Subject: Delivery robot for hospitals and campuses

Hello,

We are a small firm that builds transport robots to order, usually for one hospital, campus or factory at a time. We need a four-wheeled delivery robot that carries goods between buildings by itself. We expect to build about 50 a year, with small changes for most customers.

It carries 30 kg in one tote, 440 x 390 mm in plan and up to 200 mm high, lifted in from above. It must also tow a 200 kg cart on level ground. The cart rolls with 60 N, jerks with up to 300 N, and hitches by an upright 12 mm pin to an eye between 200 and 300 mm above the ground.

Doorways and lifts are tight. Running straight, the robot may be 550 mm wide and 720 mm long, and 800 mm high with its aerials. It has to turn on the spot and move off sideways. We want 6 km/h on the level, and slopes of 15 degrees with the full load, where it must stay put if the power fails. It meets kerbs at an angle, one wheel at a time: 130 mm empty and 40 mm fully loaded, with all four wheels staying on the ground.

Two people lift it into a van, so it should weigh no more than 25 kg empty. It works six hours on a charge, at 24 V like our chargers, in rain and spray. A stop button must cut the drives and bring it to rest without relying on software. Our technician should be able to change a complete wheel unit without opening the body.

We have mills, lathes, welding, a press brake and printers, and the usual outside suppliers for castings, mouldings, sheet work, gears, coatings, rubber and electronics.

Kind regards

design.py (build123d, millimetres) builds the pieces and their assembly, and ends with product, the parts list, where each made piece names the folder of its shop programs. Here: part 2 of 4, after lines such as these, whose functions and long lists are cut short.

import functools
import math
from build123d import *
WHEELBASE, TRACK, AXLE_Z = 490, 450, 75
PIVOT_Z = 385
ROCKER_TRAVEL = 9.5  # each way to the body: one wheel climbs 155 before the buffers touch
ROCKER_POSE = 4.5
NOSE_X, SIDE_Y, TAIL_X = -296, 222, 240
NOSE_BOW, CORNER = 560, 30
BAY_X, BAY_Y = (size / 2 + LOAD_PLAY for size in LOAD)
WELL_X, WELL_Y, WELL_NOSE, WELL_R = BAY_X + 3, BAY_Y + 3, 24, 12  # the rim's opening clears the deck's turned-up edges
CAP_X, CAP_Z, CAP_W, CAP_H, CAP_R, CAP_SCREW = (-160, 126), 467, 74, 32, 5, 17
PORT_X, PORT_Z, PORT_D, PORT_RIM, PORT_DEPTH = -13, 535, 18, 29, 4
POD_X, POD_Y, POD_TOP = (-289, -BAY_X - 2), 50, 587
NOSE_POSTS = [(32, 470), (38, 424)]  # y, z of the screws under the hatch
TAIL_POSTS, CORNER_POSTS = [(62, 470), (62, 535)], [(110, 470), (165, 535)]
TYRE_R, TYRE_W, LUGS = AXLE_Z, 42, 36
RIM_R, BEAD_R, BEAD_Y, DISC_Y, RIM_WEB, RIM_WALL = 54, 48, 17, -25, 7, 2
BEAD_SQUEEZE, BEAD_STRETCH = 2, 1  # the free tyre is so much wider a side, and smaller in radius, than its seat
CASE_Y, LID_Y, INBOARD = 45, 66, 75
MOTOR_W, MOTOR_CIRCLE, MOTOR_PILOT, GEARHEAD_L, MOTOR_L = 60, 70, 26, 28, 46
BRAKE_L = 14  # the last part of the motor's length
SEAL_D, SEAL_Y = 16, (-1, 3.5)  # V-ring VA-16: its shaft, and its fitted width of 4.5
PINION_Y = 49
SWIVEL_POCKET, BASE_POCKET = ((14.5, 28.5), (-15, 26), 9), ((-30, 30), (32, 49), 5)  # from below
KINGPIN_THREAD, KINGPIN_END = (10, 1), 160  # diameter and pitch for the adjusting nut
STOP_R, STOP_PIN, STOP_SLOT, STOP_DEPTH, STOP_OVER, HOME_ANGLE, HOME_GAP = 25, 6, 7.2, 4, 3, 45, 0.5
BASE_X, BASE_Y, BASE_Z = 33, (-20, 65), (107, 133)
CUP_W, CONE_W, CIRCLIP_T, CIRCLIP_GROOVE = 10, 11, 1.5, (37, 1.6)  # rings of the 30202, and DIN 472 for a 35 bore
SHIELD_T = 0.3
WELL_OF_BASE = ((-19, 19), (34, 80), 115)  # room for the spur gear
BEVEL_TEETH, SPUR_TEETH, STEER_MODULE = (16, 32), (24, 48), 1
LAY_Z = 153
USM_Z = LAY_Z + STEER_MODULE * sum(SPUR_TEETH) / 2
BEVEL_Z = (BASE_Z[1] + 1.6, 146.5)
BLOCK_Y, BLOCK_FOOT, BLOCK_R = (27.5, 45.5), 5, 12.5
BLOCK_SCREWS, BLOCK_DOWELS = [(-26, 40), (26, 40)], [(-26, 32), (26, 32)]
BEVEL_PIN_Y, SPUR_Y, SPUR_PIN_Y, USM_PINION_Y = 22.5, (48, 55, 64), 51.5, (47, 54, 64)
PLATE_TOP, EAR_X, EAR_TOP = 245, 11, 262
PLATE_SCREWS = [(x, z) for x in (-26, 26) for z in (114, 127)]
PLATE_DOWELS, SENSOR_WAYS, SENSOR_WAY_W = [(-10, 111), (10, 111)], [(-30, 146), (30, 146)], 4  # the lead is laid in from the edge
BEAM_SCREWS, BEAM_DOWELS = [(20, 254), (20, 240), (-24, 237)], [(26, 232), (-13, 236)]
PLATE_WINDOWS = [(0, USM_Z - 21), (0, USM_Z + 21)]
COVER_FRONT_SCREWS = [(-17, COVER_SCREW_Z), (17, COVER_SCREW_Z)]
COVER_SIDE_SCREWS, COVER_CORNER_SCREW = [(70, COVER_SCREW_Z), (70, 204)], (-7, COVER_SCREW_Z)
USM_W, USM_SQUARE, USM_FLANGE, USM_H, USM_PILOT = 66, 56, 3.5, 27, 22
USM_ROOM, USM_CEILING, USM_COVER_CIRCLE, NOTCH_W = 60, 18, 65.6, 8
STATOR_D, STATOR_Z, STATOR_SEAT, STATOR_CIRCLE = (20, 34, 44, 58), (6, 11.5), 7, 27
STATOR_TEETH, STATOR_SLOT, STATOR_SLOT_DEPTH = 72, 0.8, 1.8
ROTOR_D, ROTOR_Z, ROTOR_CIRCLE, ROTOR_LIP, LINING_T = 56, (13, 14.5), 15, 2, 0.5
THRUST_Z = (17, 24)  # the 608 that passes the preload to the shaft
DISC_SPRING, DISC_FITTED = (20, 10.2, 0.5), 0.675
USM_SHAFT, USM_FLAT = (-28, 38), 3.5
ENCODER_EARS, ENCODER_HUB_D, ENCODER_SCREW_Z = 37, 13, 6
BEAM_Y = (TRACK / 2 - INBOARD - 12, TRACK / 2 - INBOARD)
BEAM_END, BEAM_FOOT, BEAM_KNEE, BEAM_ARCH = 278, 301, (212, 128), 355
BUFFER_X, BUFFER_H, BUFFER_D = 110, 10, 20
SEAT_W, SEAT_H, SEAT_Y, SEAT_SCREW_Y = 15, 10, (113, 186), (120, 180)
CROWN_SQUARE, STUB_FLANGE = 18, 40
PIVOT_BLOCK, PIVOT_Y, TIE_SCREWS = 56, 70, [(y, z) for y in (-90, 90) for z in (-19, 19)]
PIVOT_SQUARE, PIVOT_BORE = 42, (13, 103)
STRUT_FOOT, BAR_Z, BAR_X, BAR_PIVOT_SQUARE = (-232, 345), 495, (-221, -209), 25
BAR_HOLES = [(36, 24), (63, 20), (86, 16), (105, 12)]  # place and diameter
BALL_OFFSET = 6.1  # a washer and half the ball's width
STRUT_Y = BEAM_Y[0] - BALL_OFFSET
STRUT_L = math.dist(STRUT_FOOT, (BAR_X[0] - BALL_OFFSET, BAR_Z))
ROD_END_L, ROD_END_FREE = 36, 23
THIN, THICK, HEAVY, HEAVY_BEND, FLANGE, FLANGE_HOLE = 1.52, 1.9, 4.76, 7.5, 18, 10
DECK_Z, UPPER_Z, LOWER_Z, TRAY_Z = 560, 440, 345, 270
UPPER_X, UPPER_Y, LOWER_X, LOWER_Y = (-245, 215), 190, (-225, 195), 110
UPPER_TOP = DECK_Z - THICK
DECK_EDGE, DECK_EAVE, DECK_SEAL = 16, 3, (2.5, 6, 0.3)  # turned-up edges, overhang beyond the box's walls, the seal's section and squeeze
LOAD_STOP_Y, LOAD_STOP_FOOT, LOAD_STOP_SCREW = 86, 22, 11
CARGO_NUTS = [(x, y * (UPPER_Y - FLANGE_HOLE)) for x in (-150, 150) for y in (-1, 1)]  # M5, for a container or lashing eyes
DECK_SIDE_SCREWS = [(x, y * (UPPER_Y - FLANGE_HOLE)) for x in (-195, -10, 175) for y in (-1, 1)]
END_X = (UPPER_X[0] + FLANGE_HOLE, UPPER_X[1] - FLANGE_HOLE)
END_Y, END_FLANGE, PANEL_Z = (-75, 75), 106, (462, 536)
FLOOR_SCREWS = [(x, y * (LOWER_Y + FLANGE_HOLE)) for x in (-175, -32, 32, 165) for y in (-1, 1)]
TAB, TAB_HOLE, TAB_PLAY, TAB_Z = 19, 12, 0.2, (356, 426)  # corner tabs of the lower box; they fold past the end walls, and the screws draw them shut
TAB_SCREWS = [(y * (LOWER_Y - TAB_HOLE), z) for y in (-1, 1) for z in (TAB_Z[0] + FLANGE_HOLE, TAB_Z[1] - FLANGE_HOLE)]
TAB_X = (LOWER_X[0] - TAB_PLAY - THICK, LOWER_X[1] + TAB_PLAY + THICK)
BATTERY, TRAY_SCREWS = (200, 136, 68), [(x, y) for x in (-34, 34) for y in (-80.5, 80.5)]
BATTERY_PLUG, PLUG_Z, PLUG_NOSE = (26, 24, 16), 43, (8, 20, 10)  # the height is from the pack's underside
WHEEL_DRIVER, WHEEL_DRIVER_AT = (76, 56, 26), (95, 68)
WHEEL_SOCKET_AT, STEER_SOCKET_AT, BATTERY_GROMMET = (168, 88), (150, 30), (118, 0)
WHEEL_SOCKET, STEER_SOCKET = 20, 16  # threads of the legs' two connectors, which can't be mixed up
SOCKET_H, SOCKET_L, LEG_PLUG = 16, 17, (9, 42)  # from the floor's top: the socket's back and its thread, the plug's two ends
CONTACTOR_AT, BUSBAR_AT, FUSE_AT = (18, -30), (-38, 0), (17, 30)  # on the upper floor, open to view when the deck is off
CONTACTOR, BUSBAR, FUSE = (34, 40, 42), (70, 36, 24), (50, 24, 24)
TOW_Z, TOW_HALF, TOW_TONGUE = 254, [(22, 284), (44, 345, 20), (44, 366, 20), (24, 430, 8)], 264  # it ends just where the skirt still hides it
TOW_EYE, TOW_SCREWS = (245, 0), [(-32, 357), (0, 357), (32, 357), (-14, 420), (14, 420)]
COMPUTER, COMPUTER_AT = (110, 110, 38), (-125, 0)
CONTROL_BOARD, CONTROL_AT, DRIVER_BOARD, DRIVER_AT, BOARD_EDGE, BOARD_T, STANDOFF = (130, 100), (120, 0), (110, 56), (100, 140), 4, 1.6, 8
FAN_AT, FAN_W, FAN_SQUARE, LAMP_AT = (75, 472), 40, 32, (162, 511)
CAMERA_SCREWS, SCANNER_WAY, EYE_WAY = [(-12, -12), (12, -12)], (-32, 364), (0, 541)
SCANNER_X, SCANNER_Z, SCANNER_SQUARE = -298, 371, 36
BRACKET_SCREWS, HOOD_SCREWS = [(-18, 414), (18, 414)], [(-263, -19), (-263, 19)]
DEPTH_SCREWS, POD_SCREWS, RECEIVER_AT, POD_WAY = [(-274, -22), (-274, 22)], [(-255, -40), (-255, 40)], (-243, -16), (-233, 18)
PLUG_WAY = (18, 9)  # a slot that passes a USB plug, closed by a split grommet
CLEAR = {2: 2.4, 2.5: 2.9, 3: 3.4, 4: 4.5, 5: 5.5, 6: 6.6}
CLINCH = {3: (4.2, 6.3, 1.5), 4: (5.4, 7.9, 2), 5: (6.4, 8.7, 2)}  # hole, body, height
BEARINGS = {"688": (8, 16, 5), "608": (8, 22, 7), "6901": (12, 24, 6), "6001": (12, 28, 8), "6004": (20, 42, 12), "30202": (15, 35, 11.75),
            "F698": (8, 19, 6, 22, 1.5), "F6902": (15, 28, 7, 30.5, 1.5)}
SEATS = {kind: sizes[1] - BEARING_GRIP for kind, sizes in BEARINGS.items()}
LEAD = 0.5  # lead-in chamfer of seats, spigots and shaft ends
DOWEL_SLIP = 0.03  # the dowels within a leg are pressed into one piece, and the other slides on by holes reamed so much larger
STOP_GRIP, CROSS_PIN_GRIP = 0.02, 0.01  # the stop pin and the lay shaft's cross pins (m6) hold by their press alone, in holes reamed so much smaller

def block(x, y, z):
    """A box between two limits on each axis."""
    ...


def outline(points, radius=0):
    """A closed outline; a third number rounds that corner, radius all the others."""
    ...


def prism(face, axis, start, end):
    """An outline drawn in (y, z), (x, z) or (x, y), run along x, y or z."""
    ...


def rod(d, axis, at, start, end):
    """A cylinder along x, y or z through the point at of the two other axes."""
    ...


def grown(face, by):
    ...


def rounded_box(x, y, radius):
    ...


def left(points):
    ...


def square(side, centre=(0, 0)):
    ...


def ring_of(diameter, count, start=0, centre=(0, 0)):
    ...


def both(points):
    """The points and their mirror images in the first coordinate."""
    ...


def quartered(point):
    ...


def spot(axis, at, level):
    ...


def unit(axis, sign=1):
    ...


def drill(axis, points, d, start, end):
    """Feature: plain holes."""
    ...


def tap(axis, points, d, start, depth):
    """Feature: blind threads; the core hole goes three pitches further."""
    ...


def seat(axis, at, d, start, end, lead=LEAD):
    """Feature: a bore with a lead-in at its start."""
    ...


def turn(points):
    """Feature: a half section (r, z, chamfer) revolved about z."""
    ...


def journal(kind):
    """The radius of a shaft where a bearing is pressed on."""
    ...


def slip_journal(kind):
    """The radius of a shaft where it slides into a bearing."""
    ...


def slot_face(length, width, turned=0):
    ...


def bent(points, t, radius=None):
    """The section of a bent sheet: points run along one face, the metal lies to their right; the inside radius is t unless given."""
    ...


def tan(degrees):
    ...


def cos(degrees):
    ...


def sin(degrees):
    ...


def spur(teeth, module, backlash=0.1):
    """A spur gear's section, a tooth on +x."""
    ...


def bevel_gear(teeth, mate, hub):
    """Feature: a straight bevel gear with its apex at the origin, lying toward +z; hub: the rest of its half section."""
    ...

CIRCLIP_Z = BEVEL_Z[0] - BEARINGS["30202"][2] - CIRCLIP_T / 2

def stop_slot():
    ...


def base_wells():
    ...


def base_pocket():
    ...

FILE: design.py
HOME_AT = (STOP_R * sin(HOME_ANGLE), STOP_R * cos(HOME_ANGLE))


def make_steering_base():
    with BuildPart() as base:
        add(prism(outline([(-BASE_X, BASE_Y[0], 5), (BASE_X, BASE_Y[0], 5), (BASE_X, BASE_Y[1]), (-BASE_X, BASE_Y[1])]), "z", *BASE_Z))
        seat("z", (0, 0), SEATS["30202"], BASE_Z[1], CIRCLIP_Z)
        seat("z", (0, 0), SEATS["30202"], BASE_Z[0], CIRCLIP_Z)
        drill("z", [(0, 0)], CIRCLIP_GROOVE[0], CIRCLIP_Z - CIRCLIP_GROOVE[1] / 2, CIRCLIP_Z + CIRCLIP_GROOVE[1] / 2)
        add([prism(face, "z", WELL_OF_BASE[2], BASE_Z[1]) for face in base_wells()], mode=Mode.SUBTRACT)
        add(prism(stop_slot(), "z", BASE_Z[0], BASE_Z[0] + STOP_DEPTH), mode=Mode.SUBTRACT)
        add(prism(base_pocket(), "z", BASE_Z[0], BASE_Z[0] + BASE_POCKET[2]), mode=Mode.SUBTRACT)
        drill("z", [HOME_AT], 4.1, *BASE_Z)
        tap("z", BLOCK_SCREWS, 4, BASE_Z[1], -9)
        drill("z", BLOCK_DOWELS, 3, BASE_Z[1], BASE_Z[1] - 7)
        tap("y", PLATE_SCREWS, 5, BASE_Y[1], -12)
        drill("y", PLATE_DOWELS, 3, BASE_Y[1], BASE_Y[1] - 7)
        tap("y", COVER_FRONT_SCREWS, 3, BASE_Y[0], 6)
        for side in (1, -1):
            tap("x", [COVER_CORNER_SCREW], 3, side * BASE_X, -side * 6)
    return base.part


def make_pinion_block():
    foot, top = BASE_Z[1], BASE_Z[1] + BLOCK_FOOT
    shape = outline([(-32, foot), (32, foot), (32, top), (BLOCK_R, top, 4), (BLOCK_R, LAY_Z + BLOCK_R, 11), (-BLOCK_R, LAY_Z + BLOCK_R, 11), (-BLOCK_R, top, 4), (-32, top)])
    with BuildPart() as bridge:
        add(prism(shape, "y", *BLOCK_Y))
        seat("y", (0, LAY_Z), SEATS["F698"], *BLOCK_Y, 0.3)
        drill("z", BLOCK_SCREWS, CLEAR[4], foot, top)
        drill("z", BLOCK_DOWELS, 3 + DOWEL_SLIP, foot, top)
    return bridge.part


LAY_SEATS = (BLOCK_Y[0] - BEARINGS["F698"][4], BLOCK_Y[1] + BEARINGS["F698"][4])


def make_lay_shaft():
    with BuildPart() as shaft:
        turn([(0, 12), (2.99, 12, LEAD), (2.99, LAY_SEATS[0] - 0.1), (slip_journal("F698"), LAY_SEATS[0] - 0.1, 0.3), (slip_journal("F698"), LAY_SEATS[1]),
              (5.2, LAY_SEATS[1]), (5.2, SPUR_Y[0]), (3.98, SPUR_Y[0]), (3.98, SPUR_Y[2], LEAD), (0, SPUR_Y[2])])
        drill("x", [(0, BEVEL_PIN_Y), (0, SPUR_PIN_Y)], 2 - CROSS_PIN_GRIP, -6, 6)
    return shaft.part


def make_steering_gear():
    with BuildPart() as gear:
        extrude(Pos(0, 0, SPUR_Y[1]) * spur(SPUR_TEETH[1], STEER_MODULE), SPUR_Y[2] - SPUR_Y[1])
        add(rod(18, "z", (0, 0), *SPUR_Y[:2]))
        seat("z", (0, 0), 8, SPUR_Y[0], SPUR_Y[2], 0.3)
        drill("x", [(0, SPUR_PIN_Y)], 2, -10, 10)
    return gear.part


def make_steering_pinion():
    with BuildPart() as pinion:
        extrude(Pos(0, 0, USM_PINION_Y[1]) * spur(SPUR_TEETH[0], STEER_MODULE), USM_PINION_Y[2] - USM_PINION_Y[1])
        add(rod(18, "z", (0, 0), *USM_PINION_Y[:2]))
        seat("z", (0, 0), 8, USM_PINION_Y[2], USM_PINION_Y[0])
        drill("x", [(0, USM_PINION_Y[0] + 3.5)], 3, 0, 10)
    return pinion.part


def plate_outline():
    return outline([(-BASE_X, BASE_Z[0]), (BASE_X, BASE_Z[0]), (BASE_X, EAR_TOP, 7), (EAR_X, EAR_TOP, 7), (EAR_X, PLATE_TOP, 5), (-BASE_X, PLATE_TOP, 5)])


def make_leg_plate():
    """Every hole in its faces goes through, so that one piece serves both hands."""
    y = (BASE_Y[1], INBOARD)
    with BuildPart() as plate:
        add(prism(plate_outline(), "y", *y))
        drill("y", [(0, USM_Z)], USM_PILOT, *y)
        for points, d in ((square(USM_SQUARE, (0, USM_Z)), 4), (BEAM_SCREWS, 5), (BEAM_DOWELS, 5.02), (PLATE_SCREWS, CLEAR[5]), (PLATE_DOWELS, 3 + DOWEL_SLIP),
                          (PLATE_WINDOWS, 16)):
            drill("y", points, d, *y)
        add([prism(Pos(x + math.copysign(3, x), z) * slot_face(6 + SENSOR_WAY_W, SENSOR_WAY_W), "y", *y) for x, z in SENSOR_WAYS], mode=Mode.SUBTRACT)
        for side in (1, -1):
            tap("x", COVER_SIDE_SCREWS, 3, side * BASE_X, -side * 6)
    return plate.part


# ================================================================ Ultrasonic motor
def cover_screws():
    return ring_of(USM_COVER_CIRCLE, 4, 45)


def make_motor_base():
    top = STATOR_SEAT + 1.5
    with BuildPart() as base:
        with BuildSketch():
            RectangleRounded(USM_W, USM_W, 5)
        extrude(amount=USM_FLANGE)
        for d, z in ((USM_PILOT - 0.04, -2), (USM_ROOM - 0.04, USM_FLANGE + 1), (STATOR_D[1], STATOR_SEAT), (STATOR_D[0] - 0.04, top)):
            add(rod(d, "z", (0, 0), 0, z))
        seat("z", (0, 0), SEATS["688"], top, top - 5, 0.3)
        drill("z", [(0, 0)], 13, -2, top)
        drill("z", square(USM_SQUARE), CLEAR[4], 0, top)
        drill("z", ring_of(STATOR_CIRCLE, 4, 45), 2.5, 0, top)
        drill("z", cover_screws(), CLEAR[2], 0, top)
        drill("z", cover_screws(), 4.2, 0, 2.2)
    return base.part


def make_motor_stator():
    bore, hub, ring, rim = (d / 2 for d in STATOR_D)
    with BuildPart() as stator:
        turn([(bore, STATOR_SEAT), (ring, STATOR_SEAT), (ring, STATOR_Z[0]), (rim, STATOR_Z[0]), (rim, STATOR_Z[1]), (ring, STATOR_Z[1]), (ring, STATOR_SEAT + 1),
              (hub, STATOR_SEAT + 1), (hub, STATOR_SEAT + 2.5), (bore, STATOR_SEAT + 2.5)])
        with BuildSketch(Plane.XY.offset(STATOR_Z[1])):
            with PolarLocations((ring + rim) / 2, STATOR_TEETH):
                Rectangle(rim - ring + 1, STATOR_SLOT)
        extrude(amount=-STATOR_SLOT_DEPTH, mode=Mode.SUBTRACT)
        drill("z", ring_of(STATOR_CIRCLE, 4, 45), CLEAR[2.5], 0, STATOR_Z[1])
    return stator.part


def make_friction_lining():
    """Bonded to the rotor's lip, it takes the wave. Lining and teeth are then lapped together at the bench; 0.18 x 252 N x 27 mm gives 1.2 Nm."""
    with BuildPart() as lining:
        with BuildSketch(Plane.XY.offset(STATOR_Z[1])):
            Circle(ROTOR_D / 2)
            Circle(ROTOR_D / 2 - ROTOR_LIP, mode=Mode.SUBTRACT)
        extrude(amount=LINING_T)
    return lining.part


def make_motor_rotor():
    rim, face = ROTOR_D / 2, STATOR_Z[1] + LINING_T
    with BuildPart() as rotor:
        turn([(5, ROTOR_Z[0]), (rim - ROTOR_LIP, ROTOR_Z[0]), (rim - ROTOR_LIP, face), (rim, face), (rim, ROTOR_Z[1]), (5, ROTOR_Z[1])])
        drill("z", ring_of(ROTOR_CIRCLE, 3), CLEAR[2], *ROTOR_Z)
    return rotor.part


def make_motor_shaft():
    """It slides in the base's bearing, and its other bearing slides in the cover, so all of the spring's force reaches the stator."""
    (front, tail), flange = USM_SHAFT, ROTOR_Z[0] - 3.7
    with BuildPart() as shaft:
        turn([(0, front), (3.99, front, LEAD), (3.99, flange), (9.75, flange, 0.3), (9.75, ROTOR_Z[0], 0.3), (4.98, ROTOR_Z[0]), (4.98, THRUST_Z[0], 0.2),
              (journal("608"), THRUST_Z[0]), (journal("608"), THRUST_Z[1] + 0.5, 0.3), (3, THRUST_Z[1] + 0.5), (3, tail, LEAD), (0, tail)])
        drill("z", ring_of(ROTOR_CIRCLE, 3), 2, flange, ROTOR_Z[0])
        add(block((USM_FLAT, 5), (-5, 5), (front, front + 9)), mode=Mode.SUBTRACT)
    return shaft.part


def make_motor_cover():
    room, ledge, guide, bore = USM_ROOM / 2, THRUST_Z[1] + 2 * DISC_FITTED, DISC_SPRING[0] / 2 + 0.2, BEARINGS["608"][1] / 2 + 0.01
    with BuildPart() as cover:
        turn([(room, USM_FLANGE, LEAD), (35.5, USM_FLANGE), (35.5, 16), (31, 20.5), (26, 20.5), (22, USM_H), (6.5, USM_H), (6.5, ledge), (guide, ledge),
              (guide, THRUST_Z[1] + 0.4), (bore, THRUST_Z[1] + 0.4), (bore, USM_CEILING, LEAD), (room, USM_CEILING, 2)])
        add(block((-USM_W / 2, USM_W / 2), (-USM_W / 2, USM_W / 2), (0, 40)), mode=Mode.INTERSECT)
        add(block((-NOTCH_W / 2, NOTCH_W / 2), (room - 2, 40), (0, USM_FLANGE + 3)), mode=Mode.SUBTRACT)
        tap("z", cover_screws(), 2, USM_FLANGE, 5.5)
        tap("z", ring_of(ENCODER_EARS, 2), 2, USM_H, -4)
    return cover.part


# ================================================================ Suspension
def beam_edges():
    """Back and belly of half the arch; beside the crown the back is level at full travel, where it meets the buffer."""
    land = lambda x: PIVOT_Z + (UPPER_Z - SEAT_H - BUFFER_H - PIVOT_Z) / cos(ROCKER_TRAVEL) - x * tan(ROCKER_TRAVEL)
    return [(30, land(30), 60), (135, land(135), 60), (BEAM_END, 338, 20)], [(BEAM_END, BEAM_FOOT, 4), (BEAM_KNEE[0], BEAM_FOOT, 20), (BEAM_KNEE[1], BEAM_ARCH, 60)]


def beam_outline():
    half = sum(beam_edges(), [])
    return outline([*half, *left(half)[::-1]])


def on_beam(points):
    """A leg plate's holes at both ends of the beam."""
    return both([(WHEELBASE / 2 + x, AXLE_Z + z) for x, z in points])


def make_rocker_beam():
    """Solid plate: the wheels stand outboard of it and twist it."""
    y = (-BEAM_Y[1], -BEAM_Y[0])
    with BuildPart() as beam:
        add(prism(beam_outline(), "y", *y))
        seat("y", (0, PIVOT_Z), STUB_FLANGE, y[1], y[1] - 2)
        drill("y", square(CROWN_SQUARE, (0, PIVOT_Z)), CLEAR[6], *y)
        drill("y", on_beam(BEAM_SCREWS), CLEAR[5], *y)
        drill("y", on_beam(BEAM_DOWELS), 5, *y)
        drill("y", both([STRUT_FOOT]), 6, *y)
    return beam.part


PIVOT_FACE = LOWER_Y - THICK
PIVOT_SEATS = (PIVOT_Y + 3, PIVOT_FACE - BEARINGS["6004"][2] - 0.1)


def make_pivot_shaft():
    end, shoulder_y, flange = PIVOT_SEATS[0] - 0.1, PIVOT_FACE - 0.1, BEAM_Y[0] + 2
    with BuildPart() as shaft:
        turn([(0, end), (slip_journal("6004"), end, LEAD), (slip_journal("6004"), shoulder_y), (12.5, shoulder_y, 0.3), (12.5, flange - 20),
              (STUB_FLANGE / 2 - 0.02, flange - 15), (STUB_FLANGE / 2 - 0.02, flange, LEAD), (0, flange)])
        tap("z", square(CROWN_SQUARE), 6, flange, -12)
        drill("z", [(0, 0)], PIVOT_BORE[0], flange, PIVOT_BORE[1])
        tap("z", [(0, 0)], 8, end, 16)
    return shaft.part


def make_pivot_housing():
    half = PIVOT_BLOCK / 2
    with BuildPart() as housing:
        add(prism(rounded_box((-half, half), (-half, half), 3), "z", PIVOT_Y, PIVOT_FACE))
        seat("z", (0, 0), SEATS["6004"], PIVOT_FACE, PIVOT_SEATS[0])
        drill("z", [(0, 0)], 35, PIVOT_Y, PIVOT_FACE)
        tap("z", square(PIVOT_SQUARE), 5, PIVOT_FACE, -10)
        for side in (1, -1):
            tap("x", [(z, y) for y, z in TIE_SCREWS if y > 0], 5, side * half, -side * 9.5)
    return housing.part


def make_pivot_spacer():
    with BuildPart() as spacer:
        low = PIVOT_SEATS[0] + BEARINGS["6004"][2]
        turn([(18, low), (20.9, low, 0.3), (20.9, PIVOT_SEATS[1], 0.3), (18, PIVOT_SEATS[1])])
    return spacer.part


def make_pivot_tie():
    with BuildPart() as tie:
        add(prism(rounded_box((-PIVOT_FACE + 3, PIVOT_FACE - 3), (-PIVOT_BLOCK / 2, PIVOT_BLOCK / 2), 3), "z", 0, THICK))
        drill("z", TIE_SCREWS, CLEAR[5], 0, THICK)
        add(prism(slot_face(90, 26), "z", 0, THICK), mode=Mode.SUBTRACT)
    return tie.part


def make_balance_bar():
    thick = BAR_X[1] - BAR_X[0]
    with BuildPart() as bar:
        with BuildSketch():
            Circle(20)
            with Locations((-STRUT_Y, 0), (STRUT_Y, 0)):
                Circle(8)
            lean = math.degrees(math.asin(12 / STRUT_Y))
            half = [(20 * sin(lean), 20 * cos(lean)), (STRUT_Y + 8 * sin(lean), 8 * cos(lean))]
            half += [(x, -y) for x, y in half[::-1]]
            add(outline([*half, *left(half)[::-1]][::-1]))
        extrude(amount=thick)
        seat("z", (0, 0), SEATS["F6902"], thick, 0)
        drill("z", both([(STRUT_Y, 0)]), 6, 0, thick)
        for at, d in BAR_HOLES:
            drill("z", both([(at, 0)]), d, 0, thick)
    return bar.part


BAR_FACE = UPPER_X[0] + THIN
BAR_SEATS = (BAR_X[0] - BEARINGS["F6902"][4], BAR_X[1] + BEARINGS["F6902"][4])


def make_bar_pivot():
    shoulder_z, end = BAR_SEATS[0] - BAR_FACE, BAR_SEATS[1] - BAR_FACE + 0.1
    with BuildPart() as pivot:
        turn([(0, 0), (24, 0, LEAD), (24, 7, LEAD), (9.5, 7), (9.5, shoulder_z, 0.3), (slip_journal("F6902"), shoulder_z), (slip_journal("F6902"), end, LEAD), (0, end)])
        drill("z", square(BAR_PIVOT_SQUARE), 4, 0, 7)
        tap("z", [(0, 0)], 6, end, -12)
    return pivot.part


def make_strut():
    length = round(STRUT_L - 2 * ROD_END_FREE)
    with BuildPart() as strut:
        turn([(0, -length / 2), (6, -length / 2, 1), (6, length / 2, 1), (0, length / 2)])
        for side in (1, -1):
            tap("z", [(0, 0)], 6, side * length / 2, -side * 18)
        drill("x", [(0, 0)], 4, -6, 6)  # for a tommy bar
    return strut.part


def make_buffer_seat():
    """It bridges the floor between the walls of the two boxes, which take the buffer's blow; z = 0 under the floor."""
    step = LOWER_Y + FLANGE + 1
    with BuildPart() as seat_:
        add(block((-SEAT_W / 2, SEAT_W / 2), SEAT_Y, (-SEAT_H, 0)))
        add(block((-SEAT_W, SEAT_W), (0, step), (-THICK, 0)), mode=Mode.SUBTRACT)
        drill("z", [(0, y) for y in SEAT_SCREW_Y], CLEAR[4], -SEAT_H, 0)
        drill("z", [(0, sum(BEAM_Y) / 2)], 5, -SEAT_H, 0)
    return seat_.part


# ================================================================ Frame
def vent(axis, centre, start, end, width=30):
    """Feature: five slots."""
    add([prism(Pos(centre[0], centre[1] + 6 * k) * slot_face(width - 8 * (abs(k) == 2), 3), axis, start, end) for k in range(-2, 3)], mode=Mode.SUBTRACT)


def board_holes(size, centre=(0, 0)):
    return [(centre[0] + u, centre[1] + v) for u, v in quartered((size[0] / 2 - BOARD_EDGE, size[1] / 2 - BOARD_EDGE))]


def ear_holes(size, centre=(0, 0), turned=0):
    """The two mounting holes of a bought unit."""
    return ring_of(size[0] + 10, 2, turned, centre)


def plug_way(axis, at, start, end):
    """Feature: a slot along y for a lead with its plug."""
    add(prism(Pos(*at) * slot_face(*PLUG_WAY, 90 * (axis == "z")), axis, start, end), mode=Mode.SUBTRACT)


STANDOFFS = board_holes(CONTROL_BOARD, CONTROL_AT) + [p for at in quartered(DRIVER_AT) for p in board_holes(DRIVER_BOARD, at)]
BUFFERS = [(end * BUFFER_X, side * sum(BEAM_Y) / 2) for end in (1, -1) for side in (-1, 1)]
SEAT_SCREWS = [p for y in SEAT_SCREW_Y for p in quartered((BUFFER_X, y))]
MOUNT_SCREWS = [(x + side * CAP_SCREW, CAP_Z) for x in CAP_X for side in (-1, 1)]
SIDE_CAMERA_SCREWS = [(PORT_X + x, PORT_Z + z) for x, z in CAMERA_SCREWS]
DRIVER_SCREWS = [p for at in quartered(WHEEL_DRIVER_AT) for p in ear_holes(WHEEL_DRIVER, at)]
SWITCHGEAR = {"Contactor": (CONTACTOR, CONTACTOR_AT, 0), "Terminal block": (BUSBAR, BUSBAR_AT, 90), "Fuse holder": (FUSE, FUSE_AT, 0)}
SWITCHGEAR_SCREWS = [p for unit_ in SWITCHGEAR.values() for p in ear_holes(*unit_)]
LEG_SOCKETS = {"Wheel": (WHEEL_SOCKET, quartered(WHEEL_SOCKET_AT)), "Steering": (STEER_SOCKET, quartered(STEER_SOCKET_AT))}
LOAD_STOP_SCREWS = [(END_X[0], side * LOAD_STOP_Y + way * LOAD_STOP_SCREW) for side in (-1, 1) for way in (-1, 1)]
END_SCREWS = [(x, y) for x in END_X for y in END_Y]
DECK_SCREWS = DECK_SIDE_SCREWS + [(END_X[1], y) for y in END_Y]


def floor_openings():
    """Ways for the cables, windows over the wheel drivers' screws, and two that save weight: all open into the lower box, none to the road."""
    sides = [rounded_box(x, (side * 60, side * 102), 10) for side in (1, -1) for x in ((-205, -72), (-59, 59), (72, 180))]
    return [rounded_box((72, 168), (-44, 44), 10), rounded_box((-172, -78), (-46, 46), 10), *sides]

def make_upper_box():
    half = [(UPPER_Y - FLANGE, UPPER_TOP), (UPPER_Y, UPPER_TOP), (UPPER_Y, UPPER_Z)]
    floor, walls = (UPPER_Z - 1, UPPER_Z + 2), (-UPPER_Y - 1, UPPER_Y + 1)
    with BuildPart() as box:
        add(prism(bent([*half, *left(half)[::-1]], THIN), "x", *UPPER_X))
        add([prism(face, "z", *floor) for face in floor_openings()], mode=Mode.SUBTRACT)
        add([prism(rounded_box((-260, -213), (side * 114, side * 146), 6), "z", *floor) for side in (1, -1)], mode=Mode.SUBTRACT)  # the struts pass here
        for points, d in ((FLOOR_SCREWS, CLINCH[4][0]), (END_SCREWS, CLEAR[4]), (STANDOFFS, CLINCH[3][0]), (SEAT_SCREWS, CLINCH[4][0]),
                          (ear_holes(COMPUTER, COMPUTER_AT), CLINCH[4][0]), (SWITCHGEAR_SCREWS, CLINCH[3][0])):
            drill("z", points, d, *floor)
        drill("z", DECK_SIDE_SCREWS, CLINCH[4][0], UPPER_TOP - 2, UPPER_TOP)
        drill("z", CARGO_NUTS, CLINCH[5][0], UPPER_TOP - 2, UPPER_TOP)
        for points, d in (([(x, z) for x in END_X for z in PANEL_Z], CLEAR[4]), (MOUNT_SCREWS, CLINCH[4][0]), (SIDE_CAMERA_SCREWS, CLINCH[3][0]), ([(PORT_X, PORT_Z)], 12)):
            drill("y", points, d, *walls)
    return box.part


def end_panel(top_screws):
    """Feature: the pan of the front panel."""
    x, wide = UPPER_X[0], UPPER_Y - THIN
    low, lip = UPPER_Z + THIN, UPPER_X[0] + FLANGE
    add(prism(bent([(lip, -wide), (x, -wide), (x, wide), (lip, wide)], THIN), "z", low + 2 * THIN + 2, UPPER_TOP - 2 * THIN - 2))
    add(prism(bent([(lip, low), (x, low), (x, UPPER_TOP), (lip, UPPER_TOP)], THIN), "y", -END_FLANGE, END_FLANGE))
    drill("y", [(END_X[0], z) for z in PANEL_Z], CLINCH[4][0], -UPPER_Y, UPPER_Y)
    drill("z", [(END_X[0], y) for y in END_Y], CLINCH[4][0], low, low + THIN)
    drill("z", top_screws, CLINCH[4][0], UPPER_TOP - THIN, UPPER_TOP)


def fan_screws():
    return [p for at in both([FAN_AT]) for p in square(FAN_SQUARE, at)[::3]]


def make_front_panel():
    through = (UPPER_X[0] - 1, UPPER_X[0] + 2)
    with BuildPart() as panel:
        end_panel(LOAD_STOP_SCREWS)
        for points, d in ((square(BAR_PIVOT_SQUARE, (0, BAR_Z)), CLEAR[4]), (both(NOSE_POSTS[:1]), CLINCH[4][0]), (fan_screws(), CLINCH[3][0]),
                          (both([LAMP_AT]), 8.2)):
            drill("x", points, d, *through)
        plug_way("x", EYE_WAY, *through)
        for at in both([FAN_AT]):
            vent("x", at, *through)
        add(block((UPPER_X[0] + 6.5, -200), (POD_WAY[1] - 12, POD_WAY[1] + 12), (UPPER_TOP - 3, DECK_Z)), mode=Mode.SUBTRACT)
    return panel.part


def make_rear_panel():
    through = (UPPER_X[1] - 2, UPPER_X[1] + 1)
    with BuildPart() as panel:
        end_panel([(END_X[0], y) for y in END_Y])
        mirror(about=Plane.YZ.offset(sum(UPPER_X) / 2), mode=Mode.REPLACE)
        drill("x", both(TAIL_POSTS + CORNER_POSTS), CLEAR[4], *through)
        add(prism(rounded_box((-42, 42), (468, 544), 8), "x", *through), mode=Mode.SUBTRACT)
        for y in (-125, 125):
            vent("x", (y, 508), *through, 44)
    return panel.part


def make_deck():
    """A tray that keeps the load in and roofs the upper box. Rain leaves it at the nose and the rear corners, and falls between box and shell to the road.
    With all covers on it comes out through the rim, tail first."""
    top, side, tail, bow = DECK_Z + DECK_EDGE, UPPER_Y + DECK_EAVE, UPPER_X[1] + DECK_EAVE, NOSE_BOW - WELL_NOSE - 1
    with BuildSketch() as roof:
        add(rounded_box((UPPER_X[0] - 4, tail), (-side, side), 2))
        with Locations((NOSE_X + NOSE_BOW, 0)):
            Circle(bow)
        add(rounded_box((NOSE_X, tail), (-side, side), 2), mode=Mode.INTERSECT)
        add(rounded_box((POD_X[0] + 7, 0), (2 - POD_Y, POD_Y - 2), 6))
    with BuildPart() as deck:
        add(prism(roof.face(), "z", UPPER_TOP, DECK_Z))
        add(prism(bent([(BAY_Y + THICK, top), (BAY_Y + THICK, UPPER_TOP), (-BAY_Y - THICK, UPPER_TOP), (-BAY_Y - THICK, top)], THICK), "x", -BAY_X, tail - 4))
        add(prism(bent([(BAY_X + THICK, top), (BAY_X + THICK, UPPER_TOP), (0, UPPER_TOP)], THICK), "y", 4 - side, side - 4))
        for points, d in ((DECK_SCREWS + LOAD_STOP_SCREWS, CLEAR[4]), (DEPTH_SCREWS + POD_SCREWS, CLEAR[3]), (CARGO_NUTS, CLEAR[5])):
            drill("z", points, d, UPPER_TOP, DECK_Z)
        plug_way("z", POD_WAY, UPPER_TOP, DECK_Z)
    return deck.part


def make_load_stop():
    """An angle on each side of the camera pod, screwed through the deck into the front panel."""
    half = LOAD_STOP_SCREW + 12
    with BuildPart() as stop:
        add(prism(bent([(-BAY_X, DECK_Z + DECK_EDGE), (-BAY_X, DECK_Z), (-BAY_X - LOAD_STOP_FOOT, DECK_Z)], THICK), "y", -half, half))
        drill("z", [(END_X[0], way * LOAD_STOP_SCREW) for way in (-1, 1)], CLEAR[4], DECK_Z, DECK_Z + THICK)
    return stop.part


def hat(low, high, floor, top):
    """A channel's section with its flanges turned outward."""
    return bent([(high + FLANGE, top - THICK), (high, top - THICK), (high, floor), (low, floor), (low, top - THICK), (low - FLANGE, top - THICK)], THICK)


def make_lower_box():
    """The end walls carry the upper box, and hang on tabs of the side walls, which carry the pivots."""
    gap, floor, front = 2 * THICK + 0.5, (LOWER_Z - 1, LOWER_Z + 3), (LOWER_X[0] - 1, LOWER_X[0] + 3)
    wrap = [(TAB_X[0], LOWER_Y - TAB), (TAB_X[0], LOWER_Y), (TAB_X[1], LOWER_Y), (TAB_X[1], LOWER_Y - TAB)]
    with BuildPart() as box:
        add(prism(hat(-LOWER_Y, LOWER_Y, LOWER_Z, UPPER_Z), "x", LOWER_X[0] + gap, LOWER_X[1] - gap))
        add(prism(hat(*LOWER_X, LOWER_Z, UPPER_Z), "y", -LOWER_Y + gap, LOWER_Y - gap))
        add([prism(bent([(x, side * y) for x, y in wrap][::side], THICK), "z", *TAB_Z) for side in (1, -1)])
        drill("x", TAB_SCREWS, CLEAR[4], *TAB_X)
        drill("x", TAB_SCREWS, CLINCH[4][0], *LOWER_X)
        add([block((-260, -205), (side * (LOWER_Y - 5 + 1.5), side * 140), (UPPER_Z - 2 * THICK - 2, UPPER_Z)) for side in (1, -1)], mode=Mode.SUBTRACT)  # room for the struts
        drill("z", FLOOR_SCREWS + END_SCREWS + SEAT_SCREWS, CLEAR[4], UPPER_Z - 3, UPPER_Z)
        drill("y", [(0, PIVOT_Z)], 35, -LOWER_Y, LOWER_Y)
        drill("y", square(PIVOT_SQUARE, (0, PIVOT_Z)), CLEAR[5], -LOWER_Y, LOWER_Y)
        for points, d in ((TRAY_SCREWS, CLINCH[5][0]), (DRIVER_SCREWS, CLINCH[3][0]), ([BATTERY_GROMMET], 18), *((at, d + 0.4) for d, at in LEG_SOCKETS.values())):
            drill("z", points, d, *floor)
        drill("x", BRACKET_SCREWS + both(NOSE_POSTS[1:]), CLINCH[4][0], *front)
        plug_way("x", SCANNER_WAY, *front)
        drill("x", TOW_SCREWS, CLINCH[5][0], LOWER_X[1] - THICK, LOWER_X[1])
        for y in (-76, 76):
            vent("x", (y, 402), LOWER_X[0] - 1, LOWER_X[1] + 1)
    return box.part


def make_battery_tray():
    x, y = BATTERY[0] / 2 + 0.5 + THICK, BATTERY[1] / 2 + 0.6 + THICK
    with BuildPart() as tray:
        add(prism(hat(-y, y, TRAY_Z, LOWER_Z), "x", -48, 48))
        add(prism(bent([(x, TRAY_Z + 26), (x, TRAY_Z), (-x, TRAY_Z), (-x, TRAY_Z + 26)], THICK), "y", -y + 2 * THICK + 0.5, y - 2 * THICK - 0.5))
        drill("z", TRAY_SCREWS, CLEAR[5], LOWER_Z - 3, LOWER_Z)
        add([prism(Pos(at, 0) * slot_face(80, 30, 90), "z", TRAY_Z - 1, TRAY_Z + 3) for at in (-60, 0, 60)], mode=Mode.SUBTRACT)
        add(prism(rounded_box((-28, 28), (TRAY_Z + 18, LOWER_Z - 20), 10), "y", -y, y), mode=Mode.SUBTRACT)
    return tray.part


def make_scanner_bracket():
    with BuildPart() as bracket:
        add(prism(bent([(LOWER_X[0], BRACKET_SCREWS[0][1] + 8), (LOWER_X[0], SCANNER_Z), (SCANNER_X - 26, SCANNER_Z)], HEAVY, HEAVY_BEND), "y", -28, 28))
        drill("z", square(SCANNER_SQUARE, (SCANNER_X, 0)) + HOOD_SCREWS, CLEAR[3], SCANNER_Z, SCANNER_Z + HEAVY)
        drill("z", [(SCANNER_X, 0)], 30, SCANNER_Z, SCANNER_Z + HEAVY)
        drill("x", BRACKET_SCREWS, CLEAR[4], LOWER_X[0] - HEAVY, LOWER_X[0])
    return bracket.part


def make_tow_plate():
    """It hangs from the lower box's rear wall."""
    x, (half, neck) = LOWER_X[1], TOW_HALF[0]
    with BuildPart() as plate:
        add(prism(bent([(TOW_TONGUE, TOW_Z), (x, TOW_Z), (x, neck)], HEAVY, HEAVY_BEND), "y", -half, half))
        add(prism(outline([(x, -half), (TOW_TONGUE, -half, half - 3), (TOW_TONGUE, half, half - 3), (x, half)]), "z", TOW_Z, neck), mode=Mode.INTERSECT)
        add(prism(outline([*TOW_HALF, *left(TOW_HALF)[::-1]]), "x", x, x + HEAVY))
        drill("x", TOW_SCREWS, CLEAR[5], x, x + HEAVY)
        drill("z", [TOW_EYE], 13, TOW_Z, TOW_Z + HEAVY)  # for a 12 mm hitch pin
    return plate.part


def bare_board(size):
    with BuildPart() as board:
        with BuildSketch():
            Rectangle(*size)
        extrude(amount=BOARD_T)
        drill("z", board_holes(size), 3.2, 0, BOARD_T)
    return board.part


def make_control_board():
    return bare_board(CONTROL_BOARD)


def make_steering_driver_board():
    return bare_board(DRIVER_BOARD)


# ================================================================ Bought parts
def hexagon(across, start, end):
    return prism(outline(ring_of(across / cos(30), 6)), "z", start, end)


def make_screw(standard, d, length):
    shank = [(0, -length), (d / 2, -length, 0.12 * d), (d / 2, 0)]
    key = {2: 1.5, 2.5: 2, 3: 2.5, 4: 3, 5: 4, 6: 5, 8: 6}[d]
    with BuildPart() as screw:
        if standard == "ISO4762":
            turn([*shank, ((r := {2: 3.8, 2.5: 4.5, 3: 5.5, 4: 7, 5: 8.5, 6: 10, 8: 13}[d] / 2), 0), (r, d, 0.1 * d), (0, d)])
            add(hexagon(key, 0.45 * d, d), mode=Mode.SUBTRACT)
        elif standard == "ISO7380":
            r, h = {3: 5.7, 4: 7.6, 5: 9.5, 6: 10.5}[d] / 2, 0.55 * d
            turn([*shank, (r, 0), (r, 0.15 * h), (0.88 * r, 0.48 * h), (0.68 * r, 0.79 * h), (0.45 * r, h), (0, h)])
            add(hexagon({3: 2, 4: 2.5, 5: 3, 6: 4}[d], 0.35 * h, h), mode=Mode.SUBTRACT)
        else:  # ISO 4026 set screw
            turn([*shank, (0, 0)])
            add(hexagon(d / 2, -0.5 * d, 0), mode=Mode.SUBTRACT)
    return screw.part


def make_ring(bore, outside, start, end):
    with BuildPart() as ring:
        turn([(bore / 2, start), (outside / 2, start), (outside / 2, end), (bore / 2, end)])
    return ring.part


def make_dowel(d, length):
    with BuildPart() as pin:
        turn([(0, 0), (d / 2, 0, d / 10), (d / 2, length, d / 10), (0, length)])
    return pin.part


def make_nut(d, across, height):
    with BuildPart() as nut:
        add(hexagon(across, 0, height))
        drill("z", [(0, 0)], d, 0, height)
    return nut.part


def make_self_locking_nut():
    """ISO 10511; the collar holds the nylon insert."""
    with BuildPart() as nut:
        add(hexagon(16, 0, 8.4))
        turn([(0, 8.4), (7.5, 8.4), (7.5, 11.4, 1.1), (0, 11.4)])
        drill("z", [(0, 0)], KINGPIN_THREAD[0], 0, 11.4)
    return nut.part


def make_clinch_nut(d):
    hole, body, height = CLINCH[d]
    with BuildPart() as nut:
        turn([(d / 2, -0.9), (hole / 2, -0.9), (hole / 2, 0), (body / 2, 0), (body / 2, height), (d / 2, height)])
    return nut.part


def make_bearing_ring(kind, outer):
    """The outer ring carries the balls and the seals. A flange lies at z = 0."""
    bore, outside, width, *flange = BEARINGS[kind]
    at = lambda share: (bore + (outside - bore) * share) / 2
    groove, land = at(0.32) - at(0.2), at(0.32) + 0.06 * outer
    track = [(land, width / 2 + groove), (land - groove, width / 2), (land, width / 2 - groove)]
    rim = [(flange[0] / 2, 0), (flange[0] / 2, flange[1]), (at(1), flange[1])] if flange else [(at(1), 0, 0.3)]
    with BuildPart() as ring:
        if outer:
            turn([*track, (land, 0.3), (at(0.7), 0.3), (at(0.7), 0), *rim, (at(1), width, 0.3), (at(0.7), width), (at(0.7), width - 0.3), (land, width - 0.3)])
        else:
            turn([*track, (land, 0), (at(0), 0, 0.3), (at(0), width, 0.3), (land, width)])
    return ring.part


def make_taper_ring(outer):
    """Cup or cone of the 30202; the cone carries the rollers. z = 0 at the cup's back."""
    bore, outside, width = BEARINGS["30202"]
    race = lambda z: 13.2 + z * tan(13)
    with BuildPart() as ring:
        if outer:
            turn([(race(0), 0), (outside / 2, 0, 0.5), (outside / 2, CUP_W, 0.3), (race(CUP_W), CUP_W)])
        else:
            front = width - CONE_W
            turn([(bore / 2, front, 0.3), (race(front) - 0.03, front), (race(CUP_W - 1) - 0.03, CUP_W - 1), (11.5, width - 0.5), (11.5, width), (bore / 2, width, 0.5)])
    return ring.part


def make_circlip():
    with BuildPart() as clip:
        turn([(15.3, -CIRCLIP_T / 2), (CIRCLIP_GROOVE[0] / 2, -CIRCLIP_T / 2), (CIRCLIP_GROOVE[0] / 2, CIRCLIP_T / 2), (15.3, CIRCLIP_T / 2)])
        add(block((-4.5, 4.5), (0, 20), (-1, 1)), mode=Mode.SUBTRACT)
    return clip.part


def make_bearing_shield():
    """Clamped under the lower cone; its rim runs on the cup's face."""
    rise = SHIELD_T + BEARINGS["30202"][2] - CUP_W - 0.03
    return make_turned((7.5, 0), (16.6, 0), (16.6, rise), (16.6 - SHIELD_T, rise), (16.6 - SHIELD_T, SHIELD_T), (7.5, SHIELD_T))


def make_disc_spring():
    """As fitted, its outer edge on z = 0."""
    outside, bore, t = DISC_SPRING
    return make_turned((outside / 2, 0), (outside / 2, t), (bore / 2, DISC_FITTED), (bore / 2, DISC_FITTED - t))


def make_key(width, length):
    with BuildPart() as key:
        add(prism(slot_face(length, width, 90), "x", 0, width))
    return key.part


TREAD = [(BEAD_R - BEAD_STRETCH, BEAD_Y + BEAD_SQUEEZE), (RIM_R + 0.3, BEAD_Y + BEAD_SQUEEZE), (RIM_R + 0.3, 19.5), (62, TYRE_W / 2 + 0.3, 20),
         (72.5, 19, 9), (TYRE_R, 6, 30)]


def make_tyre():
    with BuildPart() as tyre:
        revolve(Plane.XZ * outline([*TREAD, *[(p[0], -p[1], *p[2:]) for p in TREAD[::-1]]]), Axis.Z)
        for side in (1, -1):
            notch = prism(outline([(TYRE_R - 2.5, side * 2), (TYRE_R - 4.5, side * 13), (TYRE_R - 8, side * 22), (TYRE_R + 2, side * 22), (TYRE_R + 2, side * 2)]), "y", -2.2, 2.2)
            add([notch.rotate(Axis.Z, 360 * (k + side / 4) / LUGS) for k in range(LUGS)], mode=Mode.SUBTRACT)
    return tyre.part


def make_v_ring():
    """Its back lies on z = 0. The lip is drawn 0.3 into its face."""
    bore, lip = SEAL_D / 2 - 0.25, SEAL_Y[1] - SEAL_Y[0] + 0.3
    with BuildPart() as seal:
        turn([(bore, 0), (bore + 2.4, 0), (bore + 3.2, 2.3), (bore + 1.2, 2.6), (bore + 3.4, lip - 0.4), (bore + 2.9, lip), (bore, 3)])
    return seal.part


def motor_square(bevel):
    half = MOTOR_W / 2
    return outline([(half * u - bevel * u * (k == 0), half * v - bevel * v * (k == 1))
                    for u, v, ks in ((1, 1, (1, 0)), (-1, 1, (0, 1)), (-1, -1, (1, 0)), (1, -1, (0, 1))) for k in ks])


def make_gearhead():
    with BuildPart() as head:
        add(prism(rounded_box((-MOTOR_W / 2, MOTOR_W / 2), (-MOTOR_W / 2, MOTOR_W / 2), 4), "z", 0, 4))
        add([rod(MOTOR_W - 2, "z", (0, 0), 0, GEARHEAD_L), rod(MOTOR_PILOT - 0.04, "z", (0, 0), -4, 0)])
        drill("z", ring_of(MOTOR_CIRCLE, 4, 45), CLEAR[4], 0, 4)
        drill("z", [(0, 0)], 10.06, -4, 12)
    return head.part


def make_drive_motor():
    end = GEARHEAD_L + MOTOR_L
    with BuildPart() as motor:
        add(prism(motor_square(16), "z", GEARHEAD_L, GEARHEAD_L + 10))
        add(prism(grown(motor_square(16), -1.5), "z", GEARHEAD_L + 10, end - BRAKE_L))
        add(block((-9, 9), (-MOTOR_W / 2 - 14, -MOTOR_W / 2 + 1.5), (end - 22, end - 6)))  # cable outlet
    return motor.part


def make_wheel_brake():
    end = GEARHEAD_L + MOTOR_L
    with BuildPart() as brake:
        add(prism(grown(motor_square(16), -1.5), "z", end - BRAKE_L, end))
        chamfer(brake.edges().group_by(Axis.Z)[-1], 1.5)
        drill("z", [(0, 0)], 8, end, end - 3)
    return brake.part


def make_gearhead_shaft():
    tip = PINION_Y + 0.5 - INBOARD
    with BuildPart() as shaft:
        turn([(0, tip), (5, tip, LEAD), (5, 11.9), (0, 11.9)])
        add(prism(Pos(0, tip + 8.5) * slot_face(14, 3, 90), "x", 3, 6.2))
    return shaft.part


def make_bevel_gear():
    back, web = LAY_Z - BEVEL_Z[0], LAY_Z - BEVEL_Z[1]
    with BuildPart() as gear:
        bevel_gear(BEVEL_TEETH[1], BEVEL_TEETH[0], [(8, web), (5, web), (5, back), (9.5, back), (9.5, 11)])
        add(block((0, 6.4), (-1.5, 1.5), (web - 1, back)), mode=Mode.SUBTRACT)
    return gear.part


def make_bevel_pinion():
    back = LAY_SEATS[0] - 0.1
    with BuildPart() as pinion:
        bevel_gear(*BEVEL_TEETH, [(3, 11.65), (3, back), (5.2, back), (6.2, back - 1), (6.2, 17.5)])
        drill("x", [(0, BEVEL_PIN_Y)], 2, -8, 8)
    return pinion.part


def make_motor_socket():
    edge = USM_W / 2 + 0.2
    with BuildPart() as socket:
        add([block((-7, 7), (edge, edge + 8), (1, 13)), block((-3.9, 3.9), (USM_ROOM / 2 + 0.2, edge), (USM_FLANGE, USM_FLANGE + 2.9)),
             block((-3.8, 3.8), (23, 31), (STATOR_Z[0] - 0.8, STATOR_Z[0] - 0.5))])
    return socket.part


def make_encoder():
    with BuildPart() as encoder:
        extrude(slot_face(ENCODER_EARS + 6, 7), 2)
        turn([(0, 0), (15, 0), (15, 14, 1.5), (0, 14)])
        drill("z", [(0, 0)], ENCODER_HUB_D + 0.2, 0, 12)
        drill("z", ring_of(ENCODER_EARS, 2), CLEAR[2], 0, 2)
        drill("y", [(0, ENCODER_SCREW_Z)], CLEAR[3], 0, 15)  # way for the key to the hub's set screw
    return encoder.part


def make_encoder_hub():
    with BuildPart() as hub:
        add(make_ring(6, ENCODER_HUB_D, 1, 11))
        drill("y", [(0, ENCODER_SCREW_Z)], 3, 0, ENCODER_HUB_D / 2)
    return hub.part


def make_rod_end():
    with BuildPart() as end:
        add([rod(18, "x", (0, 0), -3.4, 3.4), rod(6, "z", (0, 0), 7, ROD_END_L)])
        Sphere(6.38, mode=Mode.SUBTRACT)
    return end.part


def make_rod_end_ball():
    with BuildPart() as ball:
        Sphere(6.35)
        Box(20, 20, 9, mode=Mode.INTERSECT)
        drill("z", [(0, 0)], 6.02, -5, 5)
    return ball.part


def make_turned(*points):
    with BuildPart() as part:
        turn(points)
    return part.part


def make_grommet(hole, bore, lip=2):
    rim = hole / 2 + lip
    return make_turned((bore / 2, -lip), (rim, -lip, 1), (rim, 0), (hole / 2, 0), (hole / 2, THICK), (rim, THICK), (rim, THICK + lip, 1), (bore / 2, THICK + lip))


def make_split_grommet():
    with BuildPart() as grommet:
        add(prism(slot_face(*PLUG_WAY), "z", 0, THICK))
        add([prism(slot_face(PLUG_WAY[0] + 2, PLUG_WAY[1] + 2), "z", *z) for z in ((-1.5, 0), (THICK, THICK + 3))])
        drill("z", [(0, 0)], 6.5, -2, 5)
    return grommet.part


def make_deck_seal():
    """Stuck under the deck round the top of the upper box, and drawn into its walls; it is also the edge that rain drips from."""
    width, height, squeeze = DECK_SEAL
    frame = lambda out: rounded_box((UPPER_X[0] - out, UPPER_X[1] + out), (-UPPER_Y - out, UPPER_Y + out), out + 1)
    with BuildPart() as seal:
        add(prism(frame(width - squeeze), "z", UPPER_TOP - height, UPPER_TOP))
        add(prism(frame(-squeeze), "z", UPPER_TOP - height, UPPER_TOP), mode=Mode.SUBTRACT)
    return seal.part


def make_blind_nut():
    hole, body, _ = CLINCH[5]
    return make_turned((2.5, -1.3), (hole / 2, -1.3), (hole / 2, 0), (body / 2, 0), (body / 2, 10, 1), (0, 10), (0, 8.5), (2.5, 8.5))


def make_unit(size, screw=3, fins=0):
    """A boxed electric unit on two ears."""
    with BuildPart() as box:
        add(prism(rounded_box((-size[0] / 2, size[0] / 2), (-size[1] / 2, size[1] / 2), 3), "z", 0, size[2]))
        extrude(slot_face(size[0] + 20, 12), 2)
        drill("z", ear_holes(size), CLEAR[screw], 0, 2)
        for k in range(fins):
            y = size[1] * ((k + 1) / (fins + 1) - 0.5)
            add(block((-size[0], size[0]), (y - 2, y + 2), (size[2] - 6, size[2])), mode=Mode.SUBTRACT)
    return box.part


def make_slab(x, y, z, radius=2):
    with BuildPart() as slab:
        add(prism(rounded_box((-x / 2, x / 2), (-y / 2, y / 2), radius), "z", 0, z))
    return slab.part


def make_battery():
    with BuildPart() as battery:
        add(make_slab(*BATTERY, 4))
        chamfer(battery.edges().group_by(Axis.Z)[0], 2)
        add(plug_nose(), mode=Mode.SUBTRACT)
    return battery.part


def plug_nose(grip=0.0):
    """A cut corner keys it."""
    depth, half, low, high = PLUG_NOSE[0], PLUG_NOSE[1] / 2 + grip, PLUG_Z - PLUG_NOSE[2] / 2, PLUG_Z + PLUG_NOSE[2] / 2
    return prism(outline([(-half, low), (half, low), (half, high - 3), (half - 3, high), (-half, high)]), "x", BATTERY[0] / 2 - depth, BATTERY[0] / 2)


def make_battery_plug():
    length, width, height = BATTERY_PLUG
    with BuildPart() as plug:
        add(prism(rounded_box((-width / 2, width / 2), (PLUG_Z - height / 2, PLUG_Z + height / 2), 2), "x", BATTERY[0] / 2, BATTERY[0] / 2 + length))
        add(plug_nose(0.02))
    return plug.part


def make_leg_socket(d):
    with BuildPart() as socket:
        turn([(0, -SOCKET_L), (d / 2, -SOCKET_L, 0.5), (d / 2, 0), (d / 2 - 1, 0), (d / 2 - 1, SOCKET_H, 1), (0, SOCKET_H)])
        add(hexagon(d + 4, 0, 4))
    return socket.part


def make_leg_plug(d):
    top, end = (-z for z in LEG_PLUG)
    return make_turned((d / 2, top), (d / 2 + 2, top, 0.5), (d / 2 + 2, -SOCKET_L - 4, 1), (d / 2, -SOCKET_L - 4), (d / 2 - 1, end, 1.5), (0, end), (0, -SOCKET_L), (d / 2, -SOCKET_L))


def make_fan():
    with BuildPart() as fan:
        add(prism(rounded_box((-FAN_W / 2, FAN_W / 2), (-FAN_W / 2, FAN_W / 2), 3), "z", 0, 10))
        drill("z", [(0, 0)], FAN_W - 2, 0, 10)
        add([rod(18, "z", (0, 0), 0.5, 10), block((-19.5, 19.5), (-1, 1), (8.5, 10)), block((-1, 1), (-19.5, 19.5), (8.5, 10))])
        drill("z", square(FAN_SQUARE), CLEAR[3], 0, 10)
    return fan.part


def make_camera():
    with BuildPart() as camera:
        add(prism(rounded_box((-16, 16), (-16, 16), 3), "z", 0, 7))
        turn([(0, 7), (8, 7), (8, 26.5, 0.5), (5, 26.5), (4, 25.5), (0, 25.5)])
        drill("z", square(24), CLEAR[3], 0, 7)
    return camera.part


def make_depth_camera():
    with BuildPart() as camera:
        add(prism(rounded_box((-45, 45), (0, 23), 6), "x", -12, 10))
        drill("z", [(0, y) for _, y in DEPTH_SCREWS], 3, 0, 6)
    return camera.part


def make_scanner():
    with BuildPart() as scanner:
        add(prism(rounded_box((-25, 25), (-25, 25), 6), "z", -16, 0))
        turn([(0, -48), (23, -48, 2), (24, -16), (0, -16)])
        drill("z", square(SCANNER_SQUARE), 3, 0, -6)
    return scanner.part


def make_rocker_switch():
    with BuildPart() as switch:
        add([block((-3.9, 3.9), (-2.4, 2.4), (-17.1, -11)), block((-9.5, 9.5), (-6.35, 6.35), (-11, 0)), block((-10.5, 10.5), (-7.5, 7.5), (0, 2))])
        add(prism(outline([(-8.3, 2), (8.3, 2), (8.3, 5.09), (-8.3, 2.2)]), "y", -5, 5))
    return switch.part


def solve(error, low, high):
    for _ in range(50):
        middle = (low + high) / 2
        low, high = (middle, high) if error(middle) * error(low) > 0 else (low, middle)
    return middle


def rocked(angle):
    return Pos(0, 0, PIVOT_Z) * Rot(0, angle, 0) * Pos(0, 0, -PIVOT_Z)


def swung(angle):
    return Pos(0, 0, BAR_Z) * Rot(angle, 0, 0) * Pos(0, 0, -BAR_Z)


def point(frame, *p):
    return (frame * Pos(*p)).position


def heading(frame, way):
    return point(frame, *way) - frame.position


def strut_ends(side, rocker, bar):
    return point(rocker, STRUT_FOOT[0], side * STRUT_Y, STRUT_FOOT[1]), point(bar, BAR_X[0] - BALL_OFFSET, side * STRUT_Y, BAR_Z)


def linkage(angle):
    """The angles of the balance bar and of the right rocker that belong to an angle of the left one."""
    stretch = lambda side, a, b: math.dist(*map(tuple, strut_ends(side, rocked(a), swung(b)))) - STRUT_L
    bar = solve(lambda b: stretch(-1, angle, b), -30, 30)
    return bar, solve(lambda a: stretch(1, a, bar), -15, 15)


def tyre_drop(axis):
    """How far a tyre reaches below its centre when its axis is not level."""
    return TYRE_R * math.sqrt(1 - axis.Z ** 2) + 4.5 * abs(axis.Z)


def standing():
    hubs = [point(rocked(a), x * WHEELBASE / 2, y * TRACK / 2, AXLE_Z) for a, x, y in ((ROCKER_POSE, 1, -1), (RIGHT_POSE, 1, 1), (RIGHT_POSE, -1, 1))]
    up, along = (hubs[1] - hubs[0]).cross(hubs[2] - hubs[0]).normalized(), (hubs[1] - hubs[2]).normalized()
    return Plane(up * (hubs[0].dot(up) - tyre_drop(Vector(0, 0, up.Y))), along, up).location.inverse()


BAR_POSE, RIGHT_POSE = linkage(ROCKER_POSE)
BODY = standing()
BAR = BODY * swung(BAR_POSE)
SIDES = {-1: "left", 1: "right"}
ROCKERS = {-1: BODY * rocked(ROCKER_POSE), 1: BODY * rocked(RIGHT_POSE)}
HANDS = {-1: Location(), 1: Rot(0, 0, 180)}
# Name, end, side, and how far the wheel has rolled
CORNERS = [("front left", -1, -1, 7), ("rear left", 1, -1, 32), ("front right", -1, 1, 15), ("rear right", 1, 1, 0)]
LEGS = {name: ROCKERS[side] * Pos(end * WHEELBASE / 2, side * TRACK / 2, AXLE_Z) * HANDS[side] for name, end, side, _ in CORNERS}
MOUND_H = LEGS["front left"].position.Z - tyre_drop(heading(BODY, (0, 1, 0)))
INWARD = Rot(-90, 0, 0)  # turns a round piece's z to the leg's y

# ================================================================ Layout: every copy's body and place, the joins, and the order of assembly
# Every screw in metal takes medium thread locker, and the gears are greased. Inserts are set with heat, clinch nuts and standoffs are clinched, and the
# V-rings are stretched on: all are listed as pressed
places, bodies, joins = {}, {"body": []}, []


def put(piece, body, *locations):
    known = places.setdefault(piece, [])
    names = [f"{piece}-{len(known) + k + 1}" for k in range(len(locations))]
    known += locations
    bodies.setdefault(body, []).extend(names)
    return names


def join(copies, host, how):
    joins.extend([copy, host[0], how] for copy in copies)
    return copies


def facing(frame, axis, at, level, sign):
    """A place whose z points along an axis of the frame."""
    return frame * Plane(spot(axis, at, level), (0, 1, 0) if axis == "x" else (1, 0, 0), unit(axis, sign)).location


def listed(vector):
    return [round(v, 5) for v in vector]


def fit(what, frame=BODY, way="+z", travel=60):
    """A step of the assembly: copies or a group come in along an axis of the frame."""
    way = listed(heading(frame, unit(way[1], int(way[0] + "1"))))
    return [what, {"put": ["@" + what["group"]], "from": way, "travel": travel}] if isinstance(what, dict) else [{"put": what, "from": way, "travel": travel}]


def group(name, first, *steps):
    return {"group": name, "steps": [{"put": first}, *sum(steps, [])]}


def fix(piece, body, frame, way, points, level, host=None, how="press", travel=30):
    """Screws, nuts or pins whose own z points the way that they come from."""
    copies = put(piece, body, *(facing(frame, way[1], p, level, int(way[0] + "1")) for p in points))
    return fit(join(copies, host, how) if host else copies, frame, way, travel)


def bearing(kind, frame, housing, shaft, seat_copy, way="+z", pressed=True):
    """Both rings of a bearing; housing and shaft are the bodies that carry them."""
    outer, inner = put(f"Bearing {kind} outer ring", housing, frame), put(f"Bearing {kind} inner ring", shaft, frame)
    if pressed:
        join(outer, seat_copy, "press")
    return outer, inner, fit(outer + inner, frame, way, 40)


def bearing_pair(kind, frame, low, high, housing, shaft, seat_copy, way="-z"):
    """Two bearings that face each other, one from each end of a bore along the frame's z. The shaft slides in afterwards."""
    return sum((bearing(kind, facing(frame, "z", (0, 0), level, sign), housing, shaft, seat_copy, way)[2] for level, sign in ((low, 1), (high, -1))), [])


def end_screw(body, frame, level, washer="Washer 5.3x15", screw="Button screw M4x8", thick=1.2):
    return fix(washer, body, frame, "+z", [(0, 0)], level) + fix(screw, body, frame, "+z", [(0, 0)], level + thick)
